**Open two-seat lunar rover for suited crew**

**Who and why**
- A lunar base's surface team needs to carry two people in pressure suits between lander, habitat and work sites. The cab is open: the suits supply the air.
- Two vehicles a year, built and kept running by our own workshop.

**Crew**
- Two suited people side by side, 363 kg together.
- 1,050 mm from seat to helmet top; step-in height 550 mm at most; 60 mm of room behind every handhold.
- Belted when driving, tethered when boarding. No edge may cut a suit.
- Either person can stop the vehicle.

**Driving**
- 8 km/h on level ground; 20° slopes up, down and across.
- One wheel on a 300 mm rock with the cab level; 300 mm clear under the cab floor.
- Turns on the spot.

**Size and mass**
- In the lander, wheels straight: within 4.5 x 2.6 x 3.0 m.
- At most 1,100 kg without crew.

**Environment**
- Vacuum, abrasive dust, and ground from -170 °C at night to about 100 °C by day.
- Survives a 354-hour night without outside power, then drives again.

**Interfaces**
- Charges from the lander's 120 V DC supply; the vehicle's bus is 120 V too.
- The lander holds it from below with four M12 bolts, placed to suit the vehicle.
- X-band link to Earth or an orbiter anywhere in the sky when parked.

**Service and cost**
- A wheel with its drives can be changed at the base without rewiring.
- Hardware cost €3 million per vehicle. Tooling must pay for itself within two vehicles.

**Design reasoning**

## What the Moon loads

I size at the mass limit: 1,100 + 363 = 1,463 kg, which weighs 2,370 N at 1.62 m/s². Three cases matter:

- Level ground: 592 N on each wheel.
- Rough ground, standing on two opposite corners: 1,185 N on each.
- A jammed wheel: the hub's 400 N m peak over a 0.405 m radius pulls 988 N at the ground.

## Getting a wheel onto a rock

A wheel must rise 300 mm while the cab stays level, and its steering axis should stay upright.

| Choice | Option | At the brief's limits | Result |
|---|---|---|---|
| Limb | Driven arm with a parallel rod | 812 mm arm, 1,139 mm of wheel travel, axis upright | chosen |
| | Driven arm alone | a 300 mm lift swings the arm 22°, and the steering axis leans with it | out |
| | Vertical slide | dust is dragged over 300 mm of sliding face | out |
| Wheel | Tread hung on cables from leaf springs | 69 mm of travel before the tread meets its bumper | chosen |
| | Rigid rim | no travel; every stone strikes the reducers | out |
| Cab | Welded aluminium tube and sheet | no moulds | chosen |
| | Moulded composite shell | moulds shared by two cabs a year | out on cost |

The arm swings from 85° down to 24° up, and normally stands 10° up. To put one wheel on a 300 mm rock, the other three arms first drop to 2° up.

The rod keeps the knuckle upright. A jammed wheel turns the knuckle with 988 N x 1.01 m = 1,000 N m. With the arm raised, the rod's lever is only 101 mm, so it carries 9.9 kN. A 25 x 3 mm stainless tube, 812 mm between its pivots, buckles at 37 kN. The rod pulls 112 mm inboard of the knuckle's middle, so the inner of its two 20 mm bushes takes 16 kN, or about 38 MPa. The same load bends the pin by up to 12.5 kN x 24 mm = 300 N m, or 380 MPa; annealed 303 yields at about 240, so it needs a stronger steel before release.

## Twelve drives from two motors

The cost aim rules out special actuators. Shoulders and hubs share one catalogue frameless motor; steering uses a smaller one.

| Axis | Needed | Rated / peak |
|---|---|---|
| Shoulder | 592 N x 0.812 m = 481 N m; 962 on two corners | 516 / 1,147 N m |
| Hub | 82 N m for the 20° slope, plus soil drag | 190 / 400 N m |
| Steering | 592 N x 0.6 friction x 0.1 m = 36 N m; 71 on two corners | 67 / 176 N m |
| Antenna, 2 axes | under 5 N m for an 8 kg panel | 24 / 54 N m |

The hub has 108 N m left for soft soil. On two corners shoulder and steering exceed their ratings but not their peaks, as the lower shoulders do on a 20° slope. A shoulder's brake can hold 12 N m x 160 = 1,920 N m. The shoulders have no springs, so the wheel is the only one.

The leg hangs on an 80 x 120 mm crossed roller bearing. The jam tilts it with 988 N x 0.87 m = 860 N m, against 2,084 N m allowed. The shoulder reducer's own bearing must still be checked with its supplier for side loads.

Cold decides the bearing seats. From 20 to -170 °C, an aluminium seat would shrink about 0.3 mm more than that 120 mm bearing. Steering drum, kingpin, rotor shafts and end shields are therefore titanium, which shrinks slightly less than the bearing. Shoulder and hub housings are aluminium, with the rotor's tail bearing floating against a wave washer. But in the cold they shrink about 0.3 mm more than their steel reducer cases and titanium end shields, which have 0.04 to 0.05 mm of play; these fits must be opened, or the housings made of titanium too, before release.

## A wheel without air

Each wheel has 96 leaves on either side, 1.5 mm thick. A cable runs from every leaf tip to the tread. A collar stops the leaf after 7.4 mm, at about 800 MPa at its root; full-hard 301 yields at 965. Each turn on level ground bends them to 460 MPa, so fatigue at the cut roots must be worked out. The tread is two 0.6 mm steel bands on an 8 mm silicone core, under a 3 mm cover.

## The cab as a welded box

Four hoops of 45 x 3 mm tube carry 2 mm skins. The shoulders bolt to 12 mm plates welded to floor and bulkheads. In the corners beside them stand four blocks with M12 threads for the lander. A 25 mm centre frame ties tunnel, seat box, rear wall and ceiling together, and carries armrest, console and two tether pins.

| Pieces | Material | Process and what it asks |
|---|---|---|
| Skins, floor, bulkheads, seats | aluminium 5052-H32 | laser cut and bent, with open bend radii |
| Hoops, handles | aluminium 6061-T6 | bent soft, then hardened; the bends stretch it by up to 25% |
| Arms, knuckles, legs, centre frame | aluminium 6061-T6 | milled; pocket corners fit the cutter |
| Leg head, wheel flange | aluminium 7075-T6 | milled; turned |
| Shoulder and hub housings | aluminium 6061-T6 | turned, drilled |
| Drum, kingpin, shafts, end shields | titanium grade 2 | turned |
| Upper rod | stainless 304 | sawn tube, welded inserts |
| Leaves, tread bands | stainless 301, full hard | laser cut and rolled; bands spliced, not welded |
| Fenders | PPSU | formed halves with 3° draft |
| Hub hood, console stalk, display housing | PA12 | powder printed |

## Staying alive for 354 hours

Four 7.5 kWh packs lie under the seats. Packs, avionics and servo banks stand on insulating spacers in multilayer jackets. I estimate losses of 39 + 16 + 2 x 8 = 71 W, or 25 kWh for the night. Warming the drives at dawn takes about 3 kWh more. That leaves 2 of 30 kWh, so the packs must be full at sunset.

Going down 20° at 8 km/h returns 811 N x 2.2 m/s = 1.8 kW. If the packs cannot take it, a resistor mat on the rear panel radiates it away. The panel may reach 165 °C, and the crew must let it cool. Keeping gloves off it is missed: the model has no guard, and must not be released for building until it has one. A white sheet with half its area cut away would send a quarter of the heat back; the panel would then reach about 200 °C, and the sheet itself about 120 °C. What the suits' gloves may touch, and a guard that stays below that under sun and dust, have to be worked out.

## Cables and changing a wheel

Twelve servo boards sit on the two bulkheads. Each limb's steering and hub cables run through the hollow shoulder, along the arm and down to their drives. They unplug under the shoulder cap. To take off a wheel unit, the crew unplugs two connectors, cuts the ties, and pulls the knuckle pin and the rod's outer pin.

Assembly starts with the welded cab. Drives and wheels are built on the bench. Electronics follow, then limbs, seats, console and antenna. The batteries rise into the belly last, with the main switch off.

## Check against the brief

- **Volume and cost:** not costed. Shared motors, catalogue reducers, sheet aluminium and the absence of moulded metal parts serve both. Quotes must be set against the €3 million, and the fenders' forming tools against the 16 halves of two vehicles.
- **Size:** met; 4.03 x 2.30 m over the fenders, 2.62 m high, 2.67 m with the antenna tipped over.
- **Mass:** estimated at 925 kg. A first tally of pieces gives about 1,000 kg. To be weighed.
- **Crew of 363 kg:** on level ground the shoulders have 7% in hand if all four wheels bear alike. Crew and packs sit behind the middle and put about 8% more on the rear wheels, which uses that up; the load there is to be weighed. On slopes and rocks the shoulders work above their rating, so the time they may do so must be worked out and their heating tested. The controller closes a limb's shoulder brake and rests the motor whenever the limb stands still; the limb then answers a little later.
- **Headroom:** met, 1,203 mm at the lowest ceiling over the seats.
- **Step-in:** met, 473 mm.
- **Handholds:** met, 74 mm.
- **Belts and tethers:** met; a lap belt on each seat, two tether pins.
- **Suit-safe edges:** the shop breaks open cut edges by 0.3 mm, but suits ask for a full round on thin sheet: rounds or edge strips must be drawn, then tested with gloves.
- **Stop:** the button sits on the centre console and closes all limb brakes. Reach in a suit, 0.92 m ahead of the backrests, is to be tested; if it fails, each seat needs its own button.
- **Speed:** met, 9.9 km/h at 390°/s.
- **20° slope:** hub torque met; grip to be tested. Across the slope it tips only if its centre of mass is above 2.87 m.
- **300 mm rock:** travel met, at the arm's upper stop; climbing grip to be tested.
- **Clearance:** met, 432 mm under the tray's screws and 362 mm with the tread on its bumper. The hub hoods hang lower, at 305 mm.
- **Turning on the spot:** met; it needs 57° of ±90°. A front wheel lifted over 4° and steered 25 to 60° can hit the nose, so the controller bars that corner.
- **Night, temperature, dust:** to be tested. The heat margin is thin and leaves out what cold and age take from the packs, so a heat balance must settle cells and jackets before release. The leaves' stress depends on the core's stiffness, to be worked out for cold silicone.
- **120 V supply, M12 hold-downs:** met; a 120 V, 30 A socket and four M12 threads. The buyer must give the lander's loads, so that the blocks' welds can be worked out.
- **Link:** pointing met, as the two axes reach the whole sky; signal strength to Earth must be worked out, then tested.
- **Wheel change:** met, with a stand under the nearest hold-down block meanwhile.

One trade-off remains. On Earth even the empty rover needs 1,840 N m at each shoulder, so it rests on stands.

design.py (build123d, millimetres) builds the pieces and their assembly, and ends with product, the parts list, where each made piece names the folder of its shop programs. Its other words: bodies: what moves as one, the first standing still; joins: how the copies of a body hold; joints: a tree, each at 0 in the pose drawn; loops: pins that close a linkage; couples: gears, screws, belts and cables; rolls: how it runs on the floor; cables: drawn only; order: each copy with the way it comes from, and how far; show: about six seconds of the product at work; along: threaded on before the wire is fixed; carries: the load of its use; yearly: how many are made in a year; spec: the ratings, loads, sizes and flows of such a product; drives: what moves each axis; tools: tool points with their payload. Part 1 of 5:

FILE: design.py
"""Two-seat lunar rover: a welded aluminium cab on four parallelogram limbs, each with a steered, hub-driven wheel."""
import math
from collections import defaultdict
from contextlib import contextmanager
from functools import cache
from types import SimpleNamespace as Sizes

from build123d import *


# ---- Skeleton: x from nose to tail, y across, z up
SHOULDER_X, SHOULDER_Z = 785, 872
ARM_LENGTH, ARM_ANGLE = 812, 10
ARM_Y, ROD_Y, STEER_Y, LEG_Y, WHEEL_Y = 970, 918, 1030, 940, 1045
ROD_OFFSET = (112, 160)  # from each pivot of the arm to the rod's, outward and up
WHEEL_R = 405
KNUCKLE_X = SHOULDER_X + ARM_LENGTH * math.cos(math.radians(ARM_ANGLE))
KNUCKLE_Z = SHOULDER_Z + ARM_LENGTH * math.sin(math.radians(ARM_ANGLE))
CORNERS = {"front left": (-1, -1), "front right": (-1, 1), "rear left": (1, -1), "rear right": (1, 1)}
SHOULDER_RANGE, STEER_RANGE = [-95, 14], [-90, 90]  # as far as arm, rod and drives clear each other

# ---- Screws and fits. All screws go in with vacuum-grade thread locker; those on the reducers are high-strength stainless
PITCH = {3: 0.5, 4: 0.7, 5: 0.8, 6: 1, 8: 1.25, 10: 1.5, 12: 1.75, 16: 1, 20: 1, 125: 1.5}  # coarse, except for the sockets and the kingpin's ring nut
CLEAR = {3: 3.4, 4: 4.5, 5: 5.5, 6: 6.6, 8: 9, 10: 11}
HEAD = {3: 5.5, 4: 7, 5: 8.5, 6: 10, 8: 13, 10: 16, 12: 18}
COUNTERBORE = {4: 8, 5: 10, 6: 11, 8: 15, 10: 18}
BUTTON = {3: (5.7, 1.65), 4: (7.6, 2.2), 5: (9.5, 2.75), 6: (10.5, 3.3), 8: (14, 4.4), 10: (17.5, 5.5)}
HEX_KEY = {3: 2.5, 4: 3, 5: 4, 6: 5, 8: 6, 10: 8, 12: 10}
LEAD_IN, SLIP, BOND, SEAM = 0.5, 0.04, 0.1, 0.06  # chamfer; play of a pilot; glue line; root gap of a weld
EDGE_BREAK = 0.3  # on the open cut edges that a suit's glove or boot meets
DOWEL_D, DOWEL_L, DOWEL_DEPTH = 8, 16, 9  # shut in between two blind holes, or set with retaining compound
VENT_D = 6  # lets the air out of a closed room during launch

# ---- Drives. A motor's lengths count back from its reducer's input face, a reducer's from its flange seat.
# A felt ring is outside, bore, seat and free thickness; the turning face squeezes it by 10 to 20 %. A heater is width and watts
LARGE_MOTOR = Sizes(name="Large", od=115, stack=25, overhang=6.5, gap_d=87, rim=2.8, slots=24, rotor_bore=72, input_d=70, input_pcd=61, input_screw=(4, 40), input_thread=7.6, stub=8,
                    cup_d=78, collar=6, hub_end=35, neck_d=34, journal=30, seat=28, bore=22, bearing_od=42, bearing_at=47, spring_room=2, shield_at=46, shield_t=12, shield_d=140, spigot=3,
                    shield_pcd=128, shield_screw=(5, 25), brake_d=93.5, brake_t=19, brake_pcd=85, brake_screw=(4, 40), encoder_t=8, joint_encoder_t=6, lead_r=50.5, lead_hole=6.5, phase_d=2.6,
                    socket="Drive", socket_d=20, guard_d=20, bush=(23, 15), heater=(8, 60))
SMALL_MOTOR = Sizes(name="Small", od=70, stack=10, overhang=5, gap_d=51, rim=2, slots=18, rotor_bore=40, input_d=42, input_pcd=35.5, input_screw=(3, 25), input_thread=8, stub=0,
                    cup_d=47, collar=4, hub_end=20, neck_d=28, journal=25, seat=24, bore=17, bearing_od=37, bearing_at=25, spring_room=0, shield_at=26, shield_t=9, shield_d=98, spigot=2,
                    shield_pcd=84, shield_screw=(4, 16), brake_d=56, brake_t=14, brake_pcd=48, brake_screw=(3, 30), encoder_t=6, joint_encoder_t=4.5, lead_r=30.5, lead_hole=5.5, phase_d=1.3,
                    socket="Steering", socket_d=16, guard_d=14, bush=(16, 4), heater=(6, 25))
SHOULDER = Sizes(name="Shoulder", motor=LARGE_MOTOR, ratio=160, flange_d=195, flange_t=16, pcd=180, count=12, screw=(6, 25), body=160, depth=44, face=32, out_d=134, out_pcd=100,
                 out_count=12, out_screw=(8, 35), out_depth=16, shaft=62, bore=52, od=210, skirt=27, felt=(196, 160.2, 16, 15), pilot=140, mount_pcd=176, mount_count=12, mount_screw=(8, 25))
HUB = Sizes(name="Hub", motor=LARGE_MOTOR, ratio=50, flange_d=179, flange_t=10, pcd=168, count=12, screw=(6, 20), body=140, depth=150, face=32, out_d=100, out_pcd=80,
            out_count=6, out_screw=(10, 30), out_depth=20, shaft=50, bore=22, od=194, skirt=36, felt=(139, 113, 28, 8), pilot=160, mount_pcd=177, mount_count=8, mount_screw=(6, 35))
STEERING = Sizes(name="Steering", motor=SMALL_MOTOR, ratio=160, flange_d=110, flange_t=8.6, pcd=100, count=12, screw=(4, 16), body=82, depth=0, face=22, out_d=52, out_pcd=41,
                 out_count=11, out_screw=(6, 16), out_depth=3, out_bore=30, bore=28, od=136, felt=(106, 92, 46.5, 6))
# The leg hangs on a crossed roller bearing of its own, good for 2084 N m: the hub's peak torque tilts it with 860 N m, its rated torque with 410
KINGPIN_BEARING, KINGPIN_ROLLERS, KINGPIN_FLANGE, KINGPIN_PCD, KINGPIN_SCREW = (80, 120, 16), (99, 8.6), (91, 4), 66, (6, 30)
NUT_D, NUT_THREAD, NUT_RUN_OUT, NUT_PCD, HEAD_GAP = 125, 6, 2.5, 115, 1
KINGPIN_AT = STEERING.face + KINGPIN_FLANGE[1]
NUT_AT = KINGPIN_AT + KINGPIN_BEARING[2]
DRUM_MOUTH = NUT_AT + NUT_RUN_OUT + NUT_THREAD
NUT_NOSE, LOCK_SCREW, LOCK_SCREW_AT = KINGPIN_BEARING[1] - 1, (3, 8), NUT_AT + NUT_RUN_OUT / 2  # two cup points lock the ring nut by its plain nose
MOUNT_AT, OUT_PILOT = 73, 3  # from a reducer's seat back to its housing's mounting face; the reducers are ordered with the case turned back to bare this pilot
# Every bearing sits in and on titanium, which shrinks as its 440C rings do (8.6 against 10.2e-6 a K): at -170 C the 120 seat opens by 0.04 and none closes.
# The journals are ground to m5; that and the cold take 15 um at most of the ball bearings' 23 to 41 um of C4 clearance
AIR_GAP, BEARING_W, BEARING_FIT, SEAT_FIT, SHAFT_FLAT, LEAD_HOLE = 0.6, 7, 0.012, 0.025, 1, 5.5
# A large rotor is located by its reducer. Its tail bearing floats in a greased seat against a wave washer, so the aluminium housing can shrink and grow
WAVE_WASHER, WAVES, WAVE_FREE, WAVE_PRESS = (37, 41.5, 0.5), 3, 3.2, 0.2
# The steering rotor's second bearing, in the kingpin: the wave generator lies between the two, and each takes its thrust one way, from shoulder to floor
NOSE_BEARING, NOSE_BEARING_AT, NOSE_SHOULDER, NOSE_BORE, NOSE_SHIM = (20, 27, 4), 22, 22, 16, (24, 0.5)
NOSE_END = NOSE_BEARING_AT + NOSE_BEARING[2]
HEATER_T, HEATER_ARC, HEATER_LEAD, HEATER_HOLE = 0.3, 340, -15, 3.5  # angle of its leads from the stator's
COVER_D, COVER_H, COVER_FLANGE, COVER_WALL, COVER_BOSS, HUB_TAIL = 116, 42, 5, 3, 12, 150
VENT_PLUG_BEAD, VENT_PLUG_WALL = 0.8, 3
SOCKET_AT, SOCKET_R, PLUG_OUTLET, PLUG_REACH = 24, 44, 30, 16
GUARD_FLANGE, GUARD_SEAT = (80, 3), 10  # the guard tubes turn with the joints and carry the rings of the joints' encoders
DRUM_TOP, DRUM_BORE, DRUM_FLAT, DRUM_LEDGE = 44.5, 106, 62, 24
DRUM_SCREWS, DRUM_DOWELS = [(x, h) for x in (-16, 16) for h in (-16, 36)], [(x, h) for x in (-19, 19) for h in (6, 20)]  # across, and above the reducer's seat; the dowels stand in the 27 mm wall round the stator
LID_D, LID_T, LID_PCD, LID_CAP = 123, 4, 115, (66, 20)
# Limb cables of thin-wall wire to AS22759, screened: three phases of 3 mm2 (hub, shoulder) or 0.6 mm2 (steering), and five pairs of 0.15 mm2
LARGE_CABLE, SMALL_CABLE = 8, 6
COUPLINGS, COUPLING_Z, COUPLING_ENDS = {"Hub": (18, 6), "Steering": (12, -13)}, 44, (-14, 32)  # diameter and place in the arm's barrel; height of their bracket; their ends

# ---- Limb
ARM_W, BARREL_R, EYE_R, ARM_NECK = 120, 100, 35, 130
ARM_WINDOW = [(150, -77, 22), (625, -30, 14), (625, 30, 14), (150, 77, 22)]
CABLE_WAY, SADDLES = (19, 18, 106), (270, 530)  # angles and height of the drilling from the barrel to the window
SADDLE_H, TIE = 4, (4.8, 1.2)  # the cables lie on open saddles and are tied down once they are plugged in
ARM_POCKET_ROOT, ARM_POCKET, ARM_POCKET_DEPTH, ARM_PORT = 112, (640, 700, -27, 27, 11), 30, (710, 16)
BARREL_BORE, BARREL_FLOOR, CAP_D, CAP_SEAT, CAP_SCREWS = 160, 25, 166, 10, (160, 200)
FORK_GAP, FORK_ROOT = 60, 85
PIN_D, BUSH_OD, BUSH_L, BUSH_FLANGE = 20, 23, 21.5, (30, 1.5)
STRAP_W, STRAP_T, STRAP_DROP = 54, 14, 175
HORN_T, HORN_BLADE, HORN_FLOOR, HORN_STEP = 70, 40, 24, 48
HORN_OUTLINE = [(-34, -149, 6), (40, -149, 10), (60, -70, 60), (82, 48), (139, 178, 16), (96, 178, 16), (22, 48), (-34, 48, 28)]
HORN_POCKET = [(-27, -141, 11), (33, -141, 11), (52, -68, 50), (71, 38, 11), (-27, 38, 22)]
PIN_L = STRAP_T + 2 * DRUM_FLAT + HORN_FLOOR
ROD_D, ROD_WALL = 25, 3  # stainless tube: it buckles at 37 kN, and the hub's peak torque puts 9.9 kN in it
ROD_END_REACH, ROD_START, ROD_CONE, ROD_SPIGOT, BALL_W, CLEVIS_GAP, CLEVIS_DEPTH = 54, 39, 22, 12, 16, 16.15, 29
ROD_SPACER = 3.5  # the horn's slot also takes the rod and its nut when the limb is raised
ROD_PIN, ROD_PIN_THREAD, ROD_PIN_HEAD = 12, (10, 16), (18, 9)  # shoulder screws to ISO 7379, plain through both cheeks: 340 MPa at 9.9 kN, against 1080 at yield
BRACKET_OUTLINE, BRACKET_TILT, BRACKET_SCREWS = [(-76, -38, 8), (19, -16, 15), (19, 16, 15), (-76, 38, 8)], 30, [(-56, -17), (-56, 17)]
BRACKET_DOWELS, BRACKET_DOWEL_L = [(-64, 0), (-20, 0)], 24  # they reach across the skin into the shoulder plate
LEG_W, LEG_T, LEG_TOP, LEG_RING, LEG_RING_T, LEG_WEB = 128, 60, 429, 200, 25, 20
LEG_POCKET_ROWS, LEG_RIB, LEG_BORE = [(170, 215), (222, 318), (325, 397)], 7, HUB.pilot + 0.15
LEG_COVER, LEG_COVER_T, LEG_COVER_SCREWS = (-22, 22, 99, 330, 4), 1.5, [(x, y) for x in (-16, 16) for y in (125, 218, 321)]
HEAD_T, HEAD_SCREWS, HEAD_DOWELS = 16, [(x, z) for x in (-46, 46) for z in (-14, -46)], [(-22, -40), (22, -40)]
STEER_SEAT_Z = WHEEL_R + LEG_TOP + HEAD_T + HEAD_GAP + DRUM_MOUTH
FENDER_R, FENDER_HALF, FENDER_T, FENDER_EDGE, FENDER_SKIRT, FENDER_DRAFT, FENDER_CORNER = 428, WHEEL_Y - LEG_Y, 2.8, 25, 332, 3, 30
FENDER_SCREWS, FENDER_HOLE, FENDER_STRAP = [(x, y) for x in (-44, 44) for y in (342, 368)], 8, (24, 2)  # the holes leave the plastic room to shrink in the cold
COLLAR_BLEND, COLLAR_FLAT, COLLAR_TURN, SHOULDER_SEAM = {-1: 6, 1: 20}, 109, 56, [(60, 128), (-100, 128, 45), (-100, 78)]
HOOD_R, HOOD_SADDLE, HOOD_WALL, HOOD_STEPS, HOOD_BOSS, HOOD_DROP, HOOD_SCREW_AT = 158, 100, 3, (-26, -110, -198, -206), 72, 25, -85
HOOD_SEAM = 5  # width and depth of the groove round the boss

# ---- Wheel: radii, and widths from its middle plane
DISC_FACE, DISC_BACK, DISC_RING, DISC_WEB, DISC_RIM, RIM_HALF = 45, 31, (135, 150), 6, (235, 244), 18
SPOKES, INNER_WINDOW, OUTER_WINDOW = 12, (64, 129, 18), (156, 222, 17)  # from, to, width of a spoke
WHEEL_PCD, WHEEL_SCREWS, WHEEL_PILOT, FLANGE_D, FLANGE_BORE, WHEEL_CAP_D = 86, 6, 50, 112, 36, 62
LEAVES, LEAF_T, LEAF_HALF, LEAF_GAP = 96, 1.5, 92, (2, 3)  # gap at root and tip: the leaves are 14 to 13 wide
SPRING_R = DISC_RIM[1] + BOND
CABLE_D, FERRULE_D, FERRULE_HOLE, CABLE_HEAD, HEAD_ROOM = 2.5, 4, 4.2, (12, 2), 13
LEAF_ANCHOR, STUD_HALF, STUD_NUT = 86, 8, 8  # every cable pulls at the tip of its leaf, so that all have one rate, 7 N/mm; nuts across corners
# Width at the tread; leaves by which it leans; first leaf on each face; leaves to the next one.
# Each face has cross cables that lean both ways, so that torque puts no side thrust on the tread
LACING = {"Outer": (58, 0, (0, 0), 2), "Cross": (14, 3, (1, 3), 4), "Counter": (-6, -3, (3, 1), 4)}
STOP_RIM, STOP_WINDOW, STOP_WINDOWS, STOP_AT, STOP_T, BUMPER_R = (253, 312), (271, 305, 7), 48, 62, 5, 323
# A collar on each stop rim ends the leaves' travel. They see 460 MPa at a quarter of the weight, 770 at half of it with the hub's peak torque, and 890 at all of it; they yield at 965
LEAF_STOP, LEAF_STOP_T = 80, 3
CARRIERS, CARRIER_T, CARRIER_BAR, CARRIER_CROWN, CARRIER_SCREWS = 12, 12, (256, 268), 270, [(0, -11), (0, 11)]
# The bands are full-hard strip, unwelded: 180 MPa on flat ground, and 760 MPa on a stone of 100 radius with the tread on its bumper
TREAD_HALF, TREAD_LAYERS = 95, (0.6, 8, 0.6, 3)  # inner band, core, outer band, cover
TREAD_R = WHEEL_R - sum(TREAD_LAYERS) - 3 * BOND
SPLICE_T, SPLICE_ANGLE = 0.5, 15

# ---- Chassis
BELLY_Z, BELLY_T, SIDE_Y, END_X, SKIN_T, PANEL_T = 445, 3, 870, 985, 2, 3
FLOOR_Z, INNER_Y, DECK_Z, LEDGE_Z, CREASE_Z = BELLY_Z + BELLY_T, SIDE_Y - SKIN_T, 850, 1043, 690
DOOR_FRONT, DOOR_REAR = -672, -20
TUNNEL_Y, TUNNEL_TOP, TUNNEL_Z, TUNNEL_HOLE = 230, 150, 825, 26
COVE_R, COVE_LENGTHS = 25, {"Lower": 236, "Upper": 150}  # the blend between tunnel and seat box, below and above their crease
SEAT_BOX = [(END_X - PANEL_T - SEAM, LEDGE_Z), (665, LEDGE_Z, 30), (630, DECK_Z, 30), (70, DECK_Z, 30), (DOOR_REAR, CREASE_Z, 30), (DOOR_REAR, FLOOR_Z)]
TOWER = [(DOOR_FRONT, FLOOR_Z), (DOOR_FRONT, 965, 40), (-714, LEDGE_Z, 30), (PANEL_T + SEAM - END_X, LEDGE_Z)]
TOWER_Y, HATCH_D, HATCH_PCD, REAR_HATCH, PLATE_T, WEB_Z, WEB_T = 700, 196, 208, (803, 640), 12, 747, 4
PLATE_ROOM = 1.5  # between a shoulder plate and the top of its tower, which both stand on the belly
GRATING, GRATING_CELLS, GRATING_PITCH, GRATING_RIB = (624, 634, 25), (5, 7), (118, 85), 16
GRATING_AT, GRATING_SCREWS = (-358, 551), [(x, y) for x in (-301, 301) for y in (-250, 250)]
TRUNK_D, TRUNK_Z, LIMB_HOLE_D, LIMB_HOLE_Z, LIMB_HOLE_Y = 90, 560, 56, 850, {-1: 735, 1: 420}  # cable ways in the bulkheads
BAY_X, BAY, TRAY_T, BAY_RAIL = 400, (700, 1580), 5, (30, 12)  # battery bay
BAY_SCREWS = [(x, y) for x in (-372, 372) for y in range(-750, 751, 300)]
BATTERY, BATTERY_FOOT, BATTERY_Y, BATTERY_SCREWS = (620, 350, 220), 11, (-590, -225, 225, 590), [(x, y) for x in (-324, 324) for y in (-135, -45, 45, 135)]
BATTERY_HOLE = 5.8  # the packs are ordered with M5 holes to ISO 273 coarse
BATTERY_SPACER, BATTERY_DATA = (22, 44), 70  # the shelf stands on spacers of this size too; the data socket lies beside the power socket
HOLD_DOWN, HOLD_DOWN_SCREW = (40, 80), 12  # lander hold-downs, which also take the stands on Earth
HOLD_DOWN_AT = (END_X - PANEL_T - HOLD_DOWN[0] / 2 - SEAM, INNER_Y - PLATE_T - HOLD_DOWN[0] / 2 - SEAM)
SERVICE_PANEL, PANEL_HOLE = {"Main switch": (-740, 900), "Charge socket": (-640, 900)}, 22.3  # on the rear bulkhead, in 22 mm holes to IEC 60947-5-1
NOSE, NOSE_X, BEZEL_T, BEZEL_RECESS = (1560, 500, 70), -1185, 40, 26
NOSE_PANEL, NOSE_LIGHT, NOSE_SCREWS = (1376, 316, 33), (1476, 416, 52), [(x, y) for x in (-630, -210, 210, 630) for y in (-145, 145)]
TAIL, TAIL_X, TAIL_SCREWS = (1000, 480, 60), 1705, [(x, y) for x in (-420, 0, 420) for y in (-222, 222)]
RADIATOR, HEAT_PIPE, HEAT_PIPE_Y, HEAT_PIPE_X = (680, 840, 0.3), 12, 358, (1210, 1650, 1060)  # the top of the tail box sheds the electronics' heat

HOOP_D, HOOP_WALL, HOOP_BEND = 45, 3, 90
HOOP_OFF = HOOP_D / 2 + BOND
HOOP_Y, KNEE_Z, TOP_Y, TOP_Z, ROOF_Y = INNER_Y - HOOP_OFF, 1345, 584, 2212, 470
ROOF_Z = TOP_Z + HOOP_OFF + SKIN_T
WINDOW_LINE, SILL_Y = [(-1048, 1055), (-1072, KNEE_Z), (-765, TOP_Z)], 782
DOOR_LINE = [(-728, 1015, 0), (-905, KNEE_Z, 180), (-615, 2152, HOOP_BEND), (385, 2152, 135), (592, KNEE_Z, HOOP_BEND), (DOOR_REAR, 975, HOOP_BEND), (DOOR_REAR, FLOOR_Z, 0)]
REAR_LINE = [(955, LEDGE_Z + 8), (862, KNEE_Z), (565, TOP_Z)]
KNEE_BEND, EAVE_BEND, LINER_BEND, LINER_TOP = 340, 80, 900, 2140
HEADLINER, HEADLINER_Y = [(-783, 2084), (-650, 2084, 30), (-570, 2150, 30), (290, 2150, 30), (410, 2090, 30), (578, 2090)], HOOP_Y + (TOP_Y - HOOP_Y) * (DOOR_LINE[2][1] - KNEE_Z) / (TOP_Z - KNEE_Z) - HOOP_D / 2 - SEAM
LIGHT_D, WINDOW_LEAD, DOOR_LEAD, DOOR_LEAD_D = 7, (0, -33), (-540, 560), 10  # holes for the leads of the light lines
BROW_DROP, BROW_T, BROW_BACK, LAMP, LAMP_Y, CAMERA, LAMP_DROP, FIXING_GRIP = 142, 32, 12, (336, 46, 18), 320, (296, 50, 16), 78, 9
HANDLE_D, HANDLE_WALL, HANDLE_L, HANDLE_H, HANDLE_BEND, HANDLE_COPE = 28, 2.5, 420, 88, 56, 6
LID_GAP, LID_POSTS = 10, [(y, s) for y in (-300, 300) for s in (60, 730)]  # across, and up the slope from the knee
# The rear panel is the braking resistor's radiator: 2 kW from the mat's 1.1 m2 keep it under 165 C, and 60 W of them reach the tail's radiator
RESISTOR, RESISTOR_T, RESISTOR_LEAD, LID_POST_D, LID_HOLE = [(800, 40, 20), (570, 850, 20)], 3, (957, 436), 25, 11  # the panel's holes leave it room to grow
ROOF_PADS = [(-680, -495), (-680, 495), (470, 495)]
PILLAR_PAD, PILLAR_PAD_T, HOLLOW = (470, 110, 20), 22, [(4, 12), (12, 3)]  # pads and armrest are hollowed in two steps of wall and floor
PILLAR_PAD_AT = (-852, 1720)

# ---- Centre frame, console and seats
FRAME_T, FRAME_SPLIT, FRAME_POCKET, CONSOLE_Z = 25, 1470, 10, 1255
WALL_LEAN = (REAR_LINE[1][0] - REAR_LINE[2][0]) / (TOP_Z - KNEE_Z)
WALL_KNEE, WALL_SPLIT, WALL_TOP = [(REAR_LINE[1][0] - (HOOP_OFF + SKIN_T + SEAM) * math.hypot(1, WALL_LEAN) - WALL_LEAN * (z - KNEE_Z), z) for z in (KNEE_Z, FRAME_SPLIT, 2089)]  # on the rear wall
LOWER_FRAME = [(-262, TUNNEL_Z), (30, TUNNEL_Z), (50, DECK_Z + SEAM, 12), (606, DECK_Z + SEAM, 30), (648, LEDGE_Z + SEAM, 40), (900, LEDGE_Z + SEAM), WALL_KNEE, WALL_SPLIT,
               (480, FRAME_SPLIT), (490, CONSOLE_Z, 150), (-402, CONSOLE_Z), (-360, 1050, 200)]
TETHER_PIN, TETHER_PINS, TETHER_EYE = (20, 120), [(-165, 1228), (25, 1228)], (12, 47)  # a closed eye in each end takes a tether's snap hook
FRAME_WINDOWS = [[(-295, 1197, 60), (-255, 950, 70), (170, 950, 90), (325, 1195, 60)], [(315, 1035, 20), (790, 1085, 20), (462, 1262, 30)]]
LOWER_POCKETS = [[(520, 1290, 20), (835, 1125, 20), (770, 1420, 20), (520, 1420, 20)]]
UPPER_FRAME = [(480, FRAME_SPLIT), WALL_SPLIT, WALL_TOP, (409, 2089, 32), (289, 2150, 32), (-560, 2150), (-625, 2092), (-590, 2075, 30), (345, 2075, 140), (455, 1720, 600)]
UPPER_POCKETS = [[(415, 2055, 25), (480, 1900, 25), (608, 1900, 25), (556, 2055, 25)], [(462, 1868, 25), (525, 1500, 14), (705, 1640, 60), (615, 1868, 60)]]
ARMREST, ARMREST_X, ARMREST_SCREWS = (370, 340, 80), -90, (-150, 150)
CONSOLE_BOX, CONSOLE_X, CONSOLE_SCREWS = (150, 230, 70), -355, (-35, 60)
ARMREST_GRIP, CONSOLE_WALL, CONSOLE_LEAD, CONSOLE_HOLE = 45, 6, -58, 17
CONSOLE_LID_SCREWS, STALK_SCREWS = [(x, y) for x in (-69, 69) for y in (-109, 109)], [(y, z) for y in (-85, -35, 35, 85) for z in (20, 57)]
DISPLAY_SCREWS = [(x, y) for x in (-111, 111) for y in (-60, 60)]
STALK = [(0, 0), (0, 70), (-95, 175), (-235, 265), (-330, 265), (-120, 70)]
DISPLAY_SIDE, DISPLAY_W = [(0, 0), (70, 0), (70, 30), (10, 185), (-135, 150), (-110, 70), (-45, 0)], 270
SEAT_Y, SEAT_RAIL, SEAT_RAIL_X, SEAT_SCREWS = 450, (400, 30, 25), 290, [(x, y) for x in (130, 430) for y in (-140, 140)]
SEAT_Z, SEAT_FRAME_T, SEAT_T, SEAT_BACK_X = DECK_Z + SEAT_RAIL[2], 8, 4, 590
BACK_SCREWS = [(y, z) for y in (-140, 140) for z in (1345, 1385)]
SEAT_BEND, SEAT_TOP, SEAT_RIB_T, SEAT_RIB_GAP = 90, 1405, 6, 10  # the ribs stand clear of the rails' welds
BELT_AT, BELT_BOSS, BELT_REEL = (590, 888), 18, (64, 58)

# ---- Antenna
MAST_X, MAST_Y, PLATFORM_Z, PLATFORM_T, GUSSET_X, GUSSET_T = 575, -700, 2300, 16, 385, 80
PLATFORM_SCREWS = [(x, y) for x in (-172, -128) for y in (-20, 25)]
GUSSET_FOOT, GUSSET_WALL, GUSSET_GRIP, GUSSET_TOE, GUSSET_SCREWS = 2125, 8, 10, 32, [(x, 14) for x in (-16, 16)]
GUSSET_CHANNEL = (125, 20, 58, 104)  # diameter of its ends, depth, and their centres up the slope
# Low down, the panel would meet its bracket between 15 and 175 degrees of azimuth. It looks that way by tipping over the top, so the whole sky is covered
AZIMUTH_RANGE, ELEVATION_RANGE = [-180, 10], [0, 180]
ACTUATOR_D, ACTUATOR_L, ACTUATOR_OUT, ACTUATOR_PCD, ACTUATOR_RISE = 92, 70, 6, 44, 58
FOOT_SCREWS, TURNTABLE_T = [(x, y) for x in (-54, 54) for y in (-22, 22)], 12
ANTENNA, ANTENNA_END, ANTENNA_RISE, ANTENNA_HUB, ANTENNA_SCREWS, ANTENNA_FEED = (800, 370, 46), 25, -26, (140, 36), (-58, 58), 358
ANTENNA_RIB, ANTENNA_CROSS_RIB, ANTENNA_BOSS = 6, 305, 70

# ---- Electronics
BOARD, BOARD_HOLES, BOARD_PITCH = (80, 180, 2), [(x, y) for x in (-35, 35) for y in (-85, 0, 85)], 92
BOARD_AT = [(k - 2.5) * BOARD_PITCH for k in range(6)]
MOTOR_TERMINAL, SUPPLY_TERMINAL, HEATER_TERMINAL, TERMINAL_SPREAD = (0, 81), (0, -81), (-13, 0), 21
POWER_PLUGS, PEG_DROP = [(SUPPLY_TERMINAL, 8), ((-12, MOTOR_TERMINAL[1]), 13.7)], 2.3  # Mega-Fit headers: middle, and half the span of the pegs
COLD_PLATE, COLD_PLATE_Z, BOSS_H, COLD_SCREWS = (600, 190, 6), 712, 6, [(k * BOARD_PITCH, y) for k in (-3, -1, 1, 3) for y in (-60, 60)]
GAP_PAD, GAP_PAD_T, GAP_PAD_FITTED = (-33, 33, 46, 71, 3), 1.5, 1.2  # under the six transistors
FUSE_BLOCK, FUSE_BLOCK_AT, FUSE_BLOCK_SCREWS = (120, 60, 40), (190, 505), [(x, y) for x in (-68, 68) for y in (-20, 20)]
SHELF, SHELF_X, SHELF_SCREWS = (460, 800, 6), 1420, [(x, y) for x in (-160, 140) for y in (-380, 380)]
SHELF_Z = BELLY_Z + SKIN_T + SEAT_RAIL[2] + BATTERY_SPACER[1]
# Night, with the chassis at -170 C: packs, shelf and servo banks stand on insulating spacers with titanium screws, in multilayer jackets, and heat pipes and heat switches are shut.
# The packs then lose 39 W at -20 C, the shelf 16 W and each bank 8 W at -40 C: 25 of the 30 kWh in 354 h. Warming the drives at dawn takes 3 kWh
BANK_SPACER, HEAT_SWITCH_D, HEAT_SWITCHES = (8, 15), 50, [(k * BOARD_PITCH, 0) for k in (-2, 2)]
NIGHT_HEATER, BANK_HEATER_AT, SHELF_HEATER_AT = (200, 28, 0.3), -30, -211
JACKET_T, JACKET_ROOM, BANK_JACKET_H, SHELF_JACKET_H = 2, 6, 64, 220
BANK_SLOT, SHELF_SLOT = (560, 8, 36), (300, 100, 150)  # width, and from and to above the plate; flaps close them round the cables
UNITS = {"Fuse box": ((120, 200, 70), [(-130, 0)]), "Contactor": ((70, 60, 70), [(-130, 220)]), "Converter": ((120, 110, 50), [(-130, -240)]),
         "Computer": ((160, 130, 70), [(110, -265), (110, -85)]), "Inertial unit": ((80, 70, 60), [(110, 75)]), "Radio": ((160, 120, 50), [(110, 240)]),
         "Load switch": ((80, 110, 40), [(-20, -240)]), "Charger": ((80, 160, 70), [(-20, -45)]), "Brake chopper": ((80, 240, 60), [(-20, 195)])}


# ================================================================ Sketch and feature helpers
def path(points, radii, closed=False):
    """A line through the points, each corner rounded by its radius."""
    points, edges, corners = [Vector(p) for p in points], [], []
    for k, (p, r) in enumerate(zip(points, radii)):
        if not r:
            corners.append((p, None, p))
            continue
        a, b = (points[k - 1] - p).normalized(), (points[(k + 1) % len(points)] - p).normalized()
        half = math.acos(a.dot(b)) / 2
        corners.append((p + a * (r / math.tan(half)), p + (a + b).normalized() * (r / math.sin(half) - r), p + b * (r / math.tan(half))))
    for k, (start, middle, end) in enumerate(corners):
        if middle is not None:
            edges.append(Edge.make_three_point_arc(start, middle, end))
        if closed or k + 1 < len(corners):
            edges.append(Edge.make_line(end, corners[(k + 1) % len(corners)][0]))
    return Wire(edges)


def line(corners, closed=False):
    """A flat line through corners (x, y) or (x, y, radius)."""
    return path([c[:2] for c in corners], [c[2] if len(c) > 2 else 0 for c in corners], closed)


def outline(corners):
    return Face(line(corners, closed=True))


def rect(x0, x1, y0, y1, r=0):
    return outline([(x0, y0, r), (x1, y0, r), (x1, y1, r), (x0, y1, r)])


def centred(w, h, r=0, grow=0):
    return rect(-w / 2 - grow, w / 2 + grow, -h / 2 - grow, h / 2 + grow, r + grow if r else 0)


def disc(d, bore=0):
    return Face(Wire.make_circle(d / 2), [Wire.make_circle(bore / 2)] if bore else [])


def polar(r, angle):
    return r * math.cos(math.radians(angle)), r * math.sin(math.radians(angle))


def circle_of(pcd, count, start=0):
    return [polar(pcd / 2, start + k * 360 / count) for k in range(count)]


def beside(corners, by):
    """The open line through the corners, moved to its left."""
    points = [Vector(*c[:2]) for c in corners]
    normals = [Vector(0, 0, 1).cross(b - a).normalized() for a, b in zip(points, points[1:])]
    moved = [p + (m + n) * (by / (1 + m.dot(n))) for p, m, n in zip(points, normals[:1] + normals, normals + normals[-1:])]
    return [(p.X, p.Y) for p in moved]


def cell(corners, rib, r):
    """The pocket between ribs that run along an anticlockwise polygon."""
    return outline([(*p, r) for p in beside([corners[-1], *corners, corners[0]], rib / 2)[1:-1]])


def prism(face, plane, start=-3000, end=3000):
    return Solid.extrude(plane.offset(start) * face, plane.z_dir * (end - start))


def pad(faces, start, end, plane=Plane.XY, mode=Mode.ADD):
    """Extrudes sketch faces between two heights above a plane."""
    faces = faces if isinstance(faces, list) else [faces]
    extrude([plane.offset(start) * f for f in faces], amount=end - start, dir=plane.z_dir, mode=mode)


def pocket(faces, start, end, plane=Plane.XY):
    pad(faces, start, end, plane, Mode.SUBTRACT)


def holes(places, d, start, end, plane=Plane.XY):
    pocket([Pos(*p) * disc(d) for p in places], start, end, plane)


def lead_in(place, d, z, way):
    """Chamfers the mouth of a bore that opens along +z (way 1) or -z (way -1)."""
    add(Solid.make_cone(d / 2 + LEAD_IN, d / 2 - LEAD_IN, 2 * LEAD_IN, Plane((*place, z), z_dir=(0, 0, -way))), mode=Mode.SUBTRACT)


def turn(profile):
    """Revolves an anticlockwise profile of (diameter, z) or (diameter, z, chamfer); other outside corners get the lead-in."""
    points, corners = [Vector(c[0] / 2, c[1]) for c in profile], []
    for k, p in enumerate(points):
        a, b = points[k - 1] - p, points[(k + 1) % len(points)] - p
        size = profile[k][2] if len(profile[k]) > 2 else LEAD_IN
        broken = size and p.X and b.cross(a).Z > 0 and min(a.length, b.length) > 1.9 * size
        corners += [p + a.normalized() * size, p + b.normalized() * size] if broken else [p]
    revolve(Plane.XZ * Face(Wire.make_polygon(corners)), Axis.Z)


def fold(section, t, plane, start, end, keep=None, less=()):
    """Bent sheet: the section drawn out along the plane's normal, trimmed, and thickened to the section's left."""
    wire = plane.offset(start) * line(section)
    surface = Shell.extrude(wire, plane.z_dir * (end - start))
    probe = wire.position_at(0.001) + plane.z_dir
    side = min(surface.faces(), key=lambda f: f.distance_to(probe)).normal_at(probe).dot(plane.z_dir.cross(wire.tangent_at(0.001)))
    if keep is not None:
        surface = Shell((surface & keep).faces())
    for tool in less:
        surface = Shell((surface - tool).faces())
    add(Solid.thicken(surface, math.copysign(t, side)))


def tube(route, d, wall=0):
    sweep(Plane(route.position_at(0), z_dir=route.tangent_at(0)) * disc(d, d - 2 * wall if wall else 0), route)


def radial(angle):
    """The plane whose normal leaves the z axis at this angle; its y is z."""
    return Plane((0, 0, 0), x_dir=(*polar(1, angle + 90), 0), z_dir=(*polar(1, angle), 0))


def mirrored(part, about=Plane.XZ):
    with BuildPart() as other:
        add(part)
        mirror(about=about, mode=Mode.REPLACE)
    return other.part


SIDE = Plane.XZ  # sketches in x and z; its heights run along -y
ACROSS = Plane.YZ  # sketches in y and z; its heights run along x
CENTRE = [(0, 0)]


# ================================================================ Standard parts
def make_screw(standard, d, length):
    with BuildPart() as screw:
        across, high = (HEAD[d], d) if standard == "ISO4762" else BUTTON[d]
        head = [(across, high, d / 10)] if standard == "ISO4762" else [(across, 0.15 * high, 0), (0.82 * across, 0.62 * high, 0), (0.52 * across, high, 0)]
        turn([(0, -length), (d, -length, 0.12 * d), (d, 0), (across, 0, 0), *head, (0, high)])
        with BuildSketch(Plane.XY.offset(high)):
            RegularPolygon((HEX_KEY[d] if standard == "ISO4762" else 0.62 * d) / 2, 6, major_radius=False)
        extrude(amount=-0.55 * high, mode=Mode.SUBTRACT)
    return screw.part


def make_shoulder_screw():
    (d, length), (across, high), shoulder = ROD_PIN_THREAD, ROD_PIN_HEAD, ROD_PIN - SLIP  # f9
    with BuildPart() as screw:
        turn([(0, -HORN_BLADE - length), (d, -HORN_BLADE - length, 1.2), (d, -HORN_BLADE), (shoulder, -HORN_BLADE, 0), (shoulder, 0), (across, 0, 0), (across, high, 1), (0, high)])
        with BuildSketch(Plane.XY.offset(high)):
            RegularPolygon(3, 6, major_radius=False)
        extrude(amount=-0.55 * high, mode=Mode.SUBTRACT)
    return screw.part


def make_set_screw(d, length):
    with BuildPart() as screw:
        turn([(0, -length), (d, -length), (d, 0), (0, 0)])
        pocket(outline(circle_of(0.58 * d, 6)), -0.6 * d, 0)
    return screw.part


def make_ring(d, bore, low, high):
    """A threaded insert, a spacer, a bush, an encoder ring or a ring nut."""
    with BuildPart() as ring:
        pad(disc(d, bore), low, high)
    return ring.part


def make_nut(d, high, collar=0):
    """A locking nut has a collar."""
    with BuildPart() as nut:
        with BuildSketch():
            RegularPolygon(HEAD[d] / 2, 6, major_radius=False)
        extrude(amount=high)
        if collar:
            pad(disc(HEAD[d] - 2), high, high + collar)
        Hole(d / 2)
    return nut.part


def make_dowel(length):
    with BuildPart() as dowel:
        turn([(0, 0), (DOWEL_D, 0), (DOWEL_D, length), (0, length)])
    return dowel.part


def make_bush():
    with BuildPart() as bush:
        across, thick = BUSH_FLANGE
        turn([(PIN_D, thick - BUSH_L, 0), (BUSH_OD, thick - BUSH_L), (BUSH_OD, 0), (across, 0, 0), (across, thick, 0), (PIN_D, thick)])
    return bush.part


def make_rod_end():
    with BuildPart() as eye:
        Cylinder(16, 12)
        pad(disc(12), 13, ROD_END_REACH, ACROSS)
        Sphere(11.15, mode=Mode.SUBTRACT)
    return eye.part


def make_rod_ball():
    with BuildPart() as ball:
        Sphere(11.1)
        Box(30, 30, BALL_W, mode=Mode.INTERSECT)
        Hole(6.02)
    return ball.part


def make_grommet(d, t):
    with BuildPart() as grommet:
        turn([(d - 5, -t - 4), (d - 1, -t - 4, 0), (d + 1.1, -t - 1, 0), (d + 1.1, -t, 0), (d, -t), (d, 0), (d + 4, 0, 0), (d + 4, 2), (d - 5, 2)])
    return grommet.part


def make_socket(d):
    with BuildPart() as socket:
        turn([(0, -1), (d - 5, -1), (d - 5, -5), (d, -5), (d, 0), (d + 4, 0, 0), (d + 4, 3), (d - 1, 3), (d - 1, 11), (0, 11)])
        pocket(rect(d / 2 - 2, d, -1.1, 1.1), 4, 12)  # keyways
        pocket(rect(0, d / 2 - 1.5, -1.1, 1.1), -5, -1)
    return socket.part


def make_lead_plug(d):
    """Ends the leads of stator, heater, brake and encoders, and goes into the back of the socket."""
    with BuildPart() as plug:
        turn([(0, -8), (d - 5, -8), (d - 5, -1), (0, -1)])
        pad(rect(0, d / 2 - 1.7, -1, 1), -7, -1.5)  # key
    return plug.part


def make_plug(d):
    """Right-angle plug; its cable leaves along +x."""
    with BuildPart() as plug:
        turn([(0, 11), (d - 1, 11), (d - 1, 4), (d + 4, 4), (d + 4, 18), (d, 18), (d, PLUG_OUTLET + d / 2 - 2, 2), (0, PLUG_OUTLET + d / 2 - 2)])
        pad(Pos(0, PLUG_OUTLET) * disc(d - 6), 0, PLUG_REACH, ACROSS)
        pad(rect(d / 2 - 1.8, d / 2, -1, 1), 5, 12)  # key
    return plug.part


def make_limb_socket(d):
    with BuildPart() as socket:
        turn([(0, COUPLING_ENDS[0]), (d - BOND, COUPLING_ENDS[0], 2), (d - BOND, 0), (d + 3, 0, 0), (d + 3, 2), (d - 4, 2), (d - 4, -8), (0, -8)])
        pocket(rect(0, d / 2 - 1, -1.1, 1.1), -8, 2)  # keyway
    return socket.part


def make_limb_plug(d):
    with BuildPart() as plug:
        turn([(0, -8), (d - 4, -8), (d - 4, 2), (d, 2, 0), (d, 24, 0), (d - 5, COUPLING_ENDS[1]), (0, COUPLING_ENDS[1])])
        pad(rect(0, d / 2 - 1.2, -1, 1), -6, 2)  # key
    return plug.part


# ================================================================ Drives
def input_face(g):
    return -g.depth - g.motor.stub


def output_holes(g):
    return circle_of(g.out_pcd, g.out_count)


def mount_holes(g):
    return circle_of(g.mount_pcd, g.mount_count, 180 / g.mount_count)


def brake_holes(m):
    return circle_of(m.brake_pcd, 3, 90)


def lead_angle(m):
    """Where the stator's leads pass the end shield."""
    return -90 if m is LARGE_MOTOR else 180


def make_reducer_case(g):
    with BuildPart() as case:
        top = g.face - OUT_PILOT - 1
        turn([(g.shaft + 1, -g.depth), (g.body - SLIP, -g.depth), (g.body - SLIP, 0), (g.flange_d, 0), (g.flange_d, g.flange_t), (g.body, g.flange_t), (g.body, top),
              (g.out_d + 0.2, top), (g.out_d + 0.2, 2), (g.shaft + 1, 2)])
        holes(circle_of(g.pcd, g.count), CLEAR[g.screw[0]], 0, g.flange_t)
    return case.part


def make_reducer_output(g):
    with BuildPart() as output:
        turn([(g.shaft + 1, 2.1), (g.out_d - SLIP, 2.1), (g.out_d - SLIP, g.face), (g.shaft + 1, g.face)])
        holes(output_holes(g), g.out_screw[0], g.face - g.out_depth, g.face)
    return output.part


def make_reducer_input(g):
    m, low = g.motor, input_face(g)
    with BuildPart() as shaft:
        turn([(g.bore, low), (m.input_d - SLIP, low), (m.input_d - SLIP, -g.depth - 0.2, 0), (g.shaft + 0.8, -g.depth - 0.2), (g.shaft + 0.8, g.face - 1), (g.bore, g.face - 1)])
        holes(circle_of(m.input_pcd, 6), m.input_screw[0], low, low + m.input_thread)
    return shaft.part


def make_circular_spline(g):
    with BuildPart() as ring:
        turn([(g.body + 0.2, 0), (g.flange_d - SLIP, 0), (g.flange_d - SLIP, g.flange_t), (g.body + 0.2, g.flange_t)])
        holes(circle_of(g.pcd, g.count), CLEAR[g.screw[0]], 0, g.flange_t)
    return ring.part


def make_flexspline(g):
    boss = g.face - g.out_depth
    with BuildPart() as cup:
        turn([(g.body - 1.6, 0), (g.body, 0), (g.body, boss + 0.8, 0), (g.out_d, boss + 0.8), (g.out_d, g.face), (g.out_bore, g.face), (g.out_bore, boss), (g.body - 1.6, boss)])
        holes(output_holes(g), CLEAR[g.out_screw[0]], boss, g.face)
    return cup.part


def make_wave_generator(g):
    """Ordered with the rotor shaft's bore and holes."""
    m = g.motor
    with BuildPart() as cam:
        turn([(g.bore, 0), (g.body - 1.8, 0), (g.body - 1.8, m.input_thread), (g.bore, m.input_thread)])
        holes(circle_of(m.input_pcd, 6), m.input_screw[0], 0, m.input_thread)
    return cam.part


def make_kingpin_ring(outer):
    (bore, od, wide), (pitch, row) = KINGPIN_BEARING, KINGPIN_ROLLERS
    d = pitch + (0.2 if outer else 0)
    track = [(d, 0, 0), (d, (wide - row) / 2, 0), (d + row, wide / 2, 0), (d, (wide + row) / 2, 0), (d, wide, 0)]
    with BuildPart() as ring:
        turn([(od, 0, 0.8), (od, wide, 0.8), *track[::-1]] if outer else [(bore, 0, 0.8), *track, (bore, wide, 0.8)])
    return ring.part


def make_stator(m):
    with BuildPart() as stack:
        pad(disc(m.od, m.gap_d), 0, m.stack)
        with Locations((0, 0, m.stack / 2)), PolarLocations(m.gap_d / 2, m.slots):
            Box(2.4, 1.2, m.stack, mode=Mode.SUBTRACT)
    return stack.part


def make_windings(m):
    with BuildPart() as windings:
        for low, outer in ((-m.overhang, -m.overhang), (m.stack, m.stack + m.overhang)):
            pad(disc(m.od - 2 * m.rim - 1, m.gap_d + 2.6), low, low + m.overhang)
            with Locations((0, 0, outer)), PolarLocations((m.od + m.gap_d) / 4, m.slots, 180 / m.slots):
                Box(m.od / 5, 1.2, 1.5 * m.overhang, mode=Mode.SUBTRACT)
    return windings.part


def make_magnet_ring(m):
    with BuildPart() as rotor:
        turn([(m.rotor_bore, 0), (m.gap_d - 2 * AIR_GAP, 0), (m.gap_d - 2 * AIR_GAP, m.stack + 4), (m.rotor_bore, m.stack + 4)])
    return rotor.part


def make_rotor_shaft(m):
    journal, hub, seat = m.journal + BEARING_FIT, m.rotor_bore - SLIP, m.seat - SLIP
    step, flat = m.bearing_at + BEARING_W + 1 - LEAD_IN, m.shield_at + m.shield_t - 1
    end = flat + m.brake_t + m.encoder_t + 2
    front = [(m.bore, 0), (m.input_d, 0), (m.input_d, -3), (m.cup_d, -3)]  # a cup over the reducer's input shaft
    if m is SMALL_MOTOR:  # a nose through the wave generator to the bearing in the kingpin
        tip, pilot, inside = NOSE_BEARING[0] + BEARING_FIT, STEERING.bore - SLIP, m.hub_end - 5
        front = [(m.bore, inside), (NOSE_BORE, inside - LEAD_IN, 0), (NOSE_BORE, -NOSE_END - LEAD_IN), (tip, -NOSE_END - LEAD_IN), (tip, -NOSE_BEARING_AT), (NOSE_SHOULDER, -NOSE_BEARING_AT, 0),
                 (NOSE_SHOULDER, -m.input_thread), (pilot, -m.input_thread), (pilot, 0), (m.cup_d, 0)]
    with BuildPart() as shaft:
        turn([*front, (m.cup_d, m.collar), (hub, m.collar), (hub, m.hub_end), (m.neck_d, m.hub_end), (m.neck_d, m.bearing_at), (journal, m.bearing_at),
              (journal, step, 0), (seat, step + (journal - seat) / 2), (seat, end), (m.bore, end)])
        holes(circle_of(m.input_pcd, 6), CLEAR[m.input_screw[0]], 0, m.hub_end)
        pocket(rect(m.seat / 2 - SHAFT_FLAT, m.seat, -m.seat, m.seat), flat, end)  # drives the brake disc and the encoder ring
    return shaft.part


def make_bearing_ring(bore, od, wide, outer, floating=False):
    d = bore + 0.33 * (od - bore) + (0.1 if outer else 0)
    row = [(d, wide / 4, 0), (d + wide / 2, wide / 2, 0), (d, 3 * wide / 4, 0)] if floating else []
    track = [(d, 0, 0.3), *row, (d, wide, 0.3)]
    with BuildPart() as ring:
        turn([(od, 0, 0.3), (od, wide, 0.3), *track[::-1]] if outer else [(bore, 0, 0.3), *track, (bore, wide, 0.3)])
    return ring.part

def make_wave_washer():
    """Stands on the tail bearing's outer ring, and presses into it."""
    (bore, od, t), swing = WAVE_WASHER, LARGE_MOTOR.spring_room + WAVE_PRESS - WAVE_WASHER[2]
    lows = {k * 30 / WAVES: swing * math.sin(math.radians(15 * k)) ** 2 - WAVE_PRESS for k in range(7)}  # from a trough to a crest
    flank = Solid.make_loft([(Rot(0, 0, angle) * (Plane.XZ * rect(bore / 2, od / 2, z, z + t))).outer_wire() for angle, z in lows.items()])
    with BuildPart() as washer:
        with PolarLocations(0, WAVES):
            add([flank, flank.mirror(Plane.XZ)])
    return washer.part


def make_drive_heater(m):
    """A foil with its sensor, bonded into the housing's bore behind the stator."""
    with BuildPart() as foil:
        curved_strip(m.od / 2 - HEATER_T, HEATER_T, m.heater[0] / 2, HEATER_ARC)
    return foil.part


def make_end_shield(m):
    floor, seat = m.bearing_at + BEARING_W + m.spring_room - m.shield_at, m.bearing_od + SEAT_FIT  # H7; the small one with retaining compound
    with BuildPart() as shield:
        turn([(seat, -m.spigot), (m.od, -m.spigot), (m.od, 0), (m.shield_d - 0.5, 0), (m.shield_d - 0.5, m.shield_t), (m.bearing_od - 4, m.shield_t), (m.bearing_od - 4, floor), (seat, floor)])
        holes(circle_of(m.shield_pcd, 6), CLEAR[m.shield_screw[0]], 0, m.shield_t)
        holes(brake_holes(m), m.brake_screw[0], -m.spigot, m.shield_t)
        holes([polar(m.lead_r, lead_angle(m))], m.lead_hole, -m.spigot, m.shield_t)
        holes([polar(m.lead_r, lead_angle(m) + HEATER_LEAD)], HEATER_HOLE, -m.spigot, m.shield_t)
    return shield.part


def make_brake_body(m):
    with BuildPart() as body:
        room, hub = m.brake_pcd - 8, m.seat + 9
        turn([(hub, 0), (m.brake_d, 0), (m.brake_d, m.brake_t), (hub, m.brake_t), (hub, 5.2), (room, 5.2), (room, 1.8), (hub, 1.8, 0)])
        holes(brake_holes(m), CLEAR[m.brake_screw[0]], 0, m.brake_t)
    return body.part


def flatted_bore(m):
    return (disc(m.seat) & rect(-m.seat, m.seat / 2 - SHAFT_FLAT + SLIP, -m.seat, m.seat)).face()


def make_brake_disc(m):
    with BuildPart() as rotor:
        pad(disc(m.brake_pcd - 10), 2, 5)
        pad(disc(m.seat + 8), 1, 12)
        pocket(flatted_bore(m), 0, 12)
    return rotor.part


def make_encoder_head(m):
    with BuildPart() as head:
        pad(disc(m.brake_d, m.seat + 15), 0, m.encoder_t)
        holes(brake_holes(m), CLEAR[m.brake_screw[0]], 0, m.encoder_t)
    return head.part


def make_encoder_ring(m):
    with BuildPart() as ring:
        pad(disc(m.seat + 14), 1, m.encoder_t)
        pocket(flatted_bore(m), 0, m.encoder_t)
    return ring.part


def motor_bores(g):
    """The inside of a drive housing, from the reducer's seat to the end shield."""
    m, low = g.motor, input_face(g)
    stator, ledge = low - m.collar - 2, m.od - 2 * m.rim + 1
    return [(g.body, 0), (g.body, -g.depth - 1), (ledge, -g.depth - 1), (ledge, stator), (m.od + 0.05, stator), (m.od + 0.05, low - m.shield_at)]


def housing_threads(g):
    m, end = g.motor, input_face(g) - g.motor.shield_at
    holes(circle_of(g.pcd, g.count), g.screw[0], g.flange_t - g.screw[1] - 4, 0)
    holes(circle_of(m.shield_pcd, 6), m.shield_screw[0], end, end + 12)


def make_housing(g):
    end, pilot = input_face(g) - g.motor.shield_at, g.pilot - SLIP
    with BuildPart() as housing:
        tail = [(HUB_TAIL, end), (HUB_TAIL, -MOUNT_AT - LEG_RING_T), (pilot, -MOUNT_AT - LEG_RING_T)] if g is HUB else [(pilot, end)]
        turn([*tail, (pilot, -MOUNT_AT), (g.od, -MOUNT_AT), (g.od, g.skirt, 2), (g.flange_d + 1, g.skirt), (g.flange_d + 1, 0), *motor_bores(g)])
        housing_threads(g)
        holes(mount_holes(g), g.mount_screw[0], -MOUNT_AT, 18 - MOUNT_AT)
        if g is HUB:
            for angle in (0, 180):
                holes([(0, HOOD_SCREW_AT - MOUNT_AT)], 5, HUB_TAIL / 2 - 14, HUB_TAIL / 2, radial(angle))
    return housing.part


def make_drum():
    g, floor = STEERING, input_face(STEERING) - SMALL_MOTOR.shield_at
    seat, core, root = KINGPIN_BEARING[1] + SEAT_FIT, NUT_D - PITCH[NUT_D], NUT_AT + NUT_RUN_OUT  # H7
    with BuildPart() as drum:
        turn([(DRUM_BORE, floor), (DRUM_BORE, -DRUM_TOP), (g.od, -DRUM_TOP, 5), (g.od, DRUM_MOUTH), (NUT_D, DRUM_MOUTH), (NUT_D, root), (core, root, 0), (core, NUT_AT),
              (seat, NUT_AT), (seat, KINGPIN_AT), (g.flange_d, KINGPIN_AT), (g.flange_d, 0), *motor_bores(g)])
        housing_threads(g)
        holes(circle_of(LID_PCD, 4, 45), 4, -DRUM_TOP, 12 - DRUM_TOP)
        for side in (radial(90), radial(270)):  # seats of the horn and the strap; the drum stays round at the bearing
            pocket(rect(-g.od, g.od, -DRUM_TOP, DRUM_LEDGE), DRUM_FLAT, g.od, side)
            holes([(x, -h) for x, h in DRUM_SCREWS], 8, DRUM_FLAT - 19, DRUM_FLAT, side)
            holes([(x, -h) for x, h in DRUM_DOWELS], DOWEL_D, DRUM_FLAT - DOWEL_DEPTH, DRUM_FLAT, side)
            holes([(0, LOCK_SCREW_AT)], LOCK_SCREW[0], NUT_NOSE / 2, g.od, side)
    return drum.part


KINGPIN_SCREWS = [(x, y) for x, y in circle_of(KINGPIN_PCD, 12) if abs(x) > 1 or y > 0]  # the cable takes the twelfth one's place


def make_kingpin():
    """Stops short of the leg's head, so that their screws clamp the bearing's inner ring."""
    g, seat, bore = STEERING, KINGPIN_BEARING[0] - 0.02, SMALL_MOTOR.guard_d + BOND  # g6
    top, end = g.face - g.out_depth + LEAD_IN, NUT_AT + OUT_PILOT - BOND
    nest, floor, (guard, _) = NOSE_BEARING[1] + SEAT_FIT, NOSE_END + NOSE_SHIM[1], guard_ends(g)
    with BuildPart() as kingpin:
        turn([(nest, top), (g.out_bore - SLIP, top), (g.out_bore - SLIP, g.face), (KINGPIN_FLANGE[0], g.face), (KINGPIN_FLANGE[0], KINGPIN_AT), (seat, KINGPIN_AT), (seat, end),
              (24, end), (24, guard), (bore, guard), (bore, guard - GUARD_SEAT), (NOSE_SHIM[0], guard - GUARD_SEAT), (NOSE_SHIM[0], floor, 0), (nest, floor)])
        holes(output_holes(g) + circle_of(KINGPIN_PCD, 12), KINGPIN_SCREW[0], top, end)
    return kingpin.part


def make_kingpin_nut():
    """M125 x 1.5 with dry-film lubricant, for a pin spanner: it clamps the bearing's outer ring and holds the felt."""
    (felt, bore, seat, _), nose, root = STEERING.felt, NUT_NOSE, NUT_AT + NUT_RUN_OUT
    with BuildPart() as nut:
        turn([(bore + 1, NUT_AT + 1.5), (felt, NUT_AT + 1.5), (felt, NUT_AT), (nose, NUT_AT), (nose, root + LEAD_IN), (NUT_D, root + LEAD_IN), (NUT_D, DRUM_MOUTH), (felt, DRUM_MOUTH), (felt, seat), (bore + 1, seat)])
        holes(circle_of(NUT_PCD, 4), 4, seat, DRUM_MOUTH)
    return nut.part


def make_drive_cover():
    m, inside, top = LARGE_MOTOR, COVER_D - 2 * COVER_WALL, COVER_H + COVER_BOSS
    with BuildPart() as cover:
        turn([(inside, 0), (m.shield_d - 0.5, 0), (m.shield_d - 0.5, COVER_FLANGE), (COVER_D, COVER_FLANGE), (COVER_D, COVER_H, 1), (30, COVER_H), (30, top),
              (m.bush[0], top), (m.bush[0], COVER_H - COVER_WALL), (inside, COVER_H - COVER_WALL)])
        holes(circle_of(m.shield_pcd, 6), CLEAR[5], 0, COVER_FLANGE)
        holes([(0, SOCKET_AT)], m.socket_d, inside / 2 - 2, COVER_D, radial(lead_angle(m)))
    return cover.part


def make_drum_lid():
    m, (cap, top), (bore, thick) = SMALL_MOTOR, LID_CAP, SMALL_MOTOR.bush
    with BuildPart() as lid:
        turn([(cap - 6, -1.5), (DRUM_BORE - SLIP, -1.5), (DRUM_BORE - SLIP, 0), (LID_D, 0), (LID_D, LID_T), (cap, LID_T), (cap, top, 1.5), (bore, top), (bore, top - thick), (cap - 6, top - thick)])
        holes(circle_of(LID_PCD, 4, 45), CLEAR[4], 0, LID_T)
        holes([polar(SOCKET_R, lead_angle(m))], m.socket_d, -2, LID_T)
    return lid.part


def guard_ends(g):
    """From the joint's output back to the top of the cover, counted from the reducer's seat."""
    m = g.motor
    if g is STEERING:
        return NOSE_END + 2 + GUARD_SEAT, -DRUM_TOP - LID_CAP[1]
    return g.face + GUARD_FLANGE[1] + GUARD_SEAT, input_face(g) - m.shield_at - m.shield_t - COVER_H - COVER_BOSS


def make_guard_tube(g):
    """Keeps the cables off the rotor, and brings the joint's angle back to its encoder."""
    front, back = guard_ends(g)
    with BuildPart() as guard:
        pad(disc(g.motor.guard_d, g.motor.guard_d - 2), 0, front - back)
    return guard.part


def make_guard_flange():
    (d, t), bore = GUARD_FLANGE, LARGE_MOTOR.guard_d + BOND
    with BuildPart() as flange:
        turn([(bore, -0.8), (SHOULDER.shaft + 1 - SLIP, -0.8), (SHOULDER.shaft + 1 - SLIP, 0), (d, 0), (d, t), (26, t), (26, t + GUARD_SEAT), (bore, t + GUARD_SEAT)])
    return flange.part


def make_joint_encoder_head(m):
    d, t = m.brake_screw[0], m.joint_encoder_t
    with BuildPart() as head:
        pad(disc(m.brake_d, m.seat + 15), 0, t)
        holes(brake_holes(m), CLEAR[d], 0, t)
        holes(brake_holes(m), HEAD[d] + 0.5, t - d, t)
    return head.part


def make_coupling_bracket():
    """Stands on the guard flange and holds the sockets at which the limb is unplugged."""
    foot = OUT_PILOT + GUARD_FLANGE[1]
    with BuildPart() as bracket:
        fold([(15, foot), (33, foot, 4), (33, COUPLING_Z, 4), (-14, COUPLING_Z)], SKIN_T, SIDE, -20, 22.5)
        for d, y in COUPLINGS.values():
            holes([(0, y)], d, COUPLING_Z - SKIN_T, COUPLING_Z)
    return bracket.part


def make_felt_ring(g):
    with BuildPart() as felt:
        pad(disc(g.felt[0] - BOND, g.felt[1]), 0, g.felt[3])
        if g is SHOULDER:  # it lies on the reducer's flange, round the heads of its screws
            holes(circle_of(g.pcd, g.count), HEAD[g.screw[0]] + 1.5, 0, g.felt[3])
    return felt.part


# ================================================================ Limb
def arm_cable_way(s):
    aside, dip, z = CABLE_WAY
    run, fall = polar(1, dip)
    return Plane((0, 0, z), x_dir=(*polar(1, s * aside + 90), 0), z_dir=(*polar(run, s * aside), -fall))


def saddle_place(x, s):
    """On the inside of a chord."""
    (x1, y1, _), (x0, y0, _) = ARM_WINDOW[2:]
    slope = (y1 - y0) / (x1 - x0)
    return Plane((x, s * (y0 + slope * (x - x0)), ARM_W / 2), x_dir=(1, s * slope, 0), z_dir=(slope, -s, 0)).location


def make_saddle():
    wide, t = TIE
    with BuildPart() as saddle:
        pad(centred(16, 40, 3), 0, 1.5)
        pad(centred(12, 2 * LARGE_CABLE), 0, SADDLE_H)
        pocket(centred(wide + 0.4, 2 * LARGE_CABLE), 1.5, 1.5 + t + BOND)
    return saddle.part


def make_cable_tie():
    """Through the saddle and round both cables."""
    (wide, t), top = TIE, SADDLE_H + LARGE_CABLE
    low = 1.5 + t + BOND
    with BuildPart() as tie:
        pad(outline(both_sides([(LARGE_CABLE + t, low - t, t), (LARGE_CABLE + t, top + t, LARGE_CABLE / 2 + t)])), -wide / 2, wide / 2, ACROSS)
        pocket(outline(both_sides([(LARGE_CABLE, low), (LARGE_CABLE, top, LARGE_CABLE / 2)])), -wide, wide, ACROSS)
        pad(centred(8, 6, 1), top, top + 5)  # head
    return tie.part


def fork_gap():
    return rect(ARM_LENGTH - FORK_ROOT, ARM_LENGTH + 2 * EYE_R, (ARM_W - FORK_GAP) / 2, (ARM_W + FORK_GAP) / 2, 12)
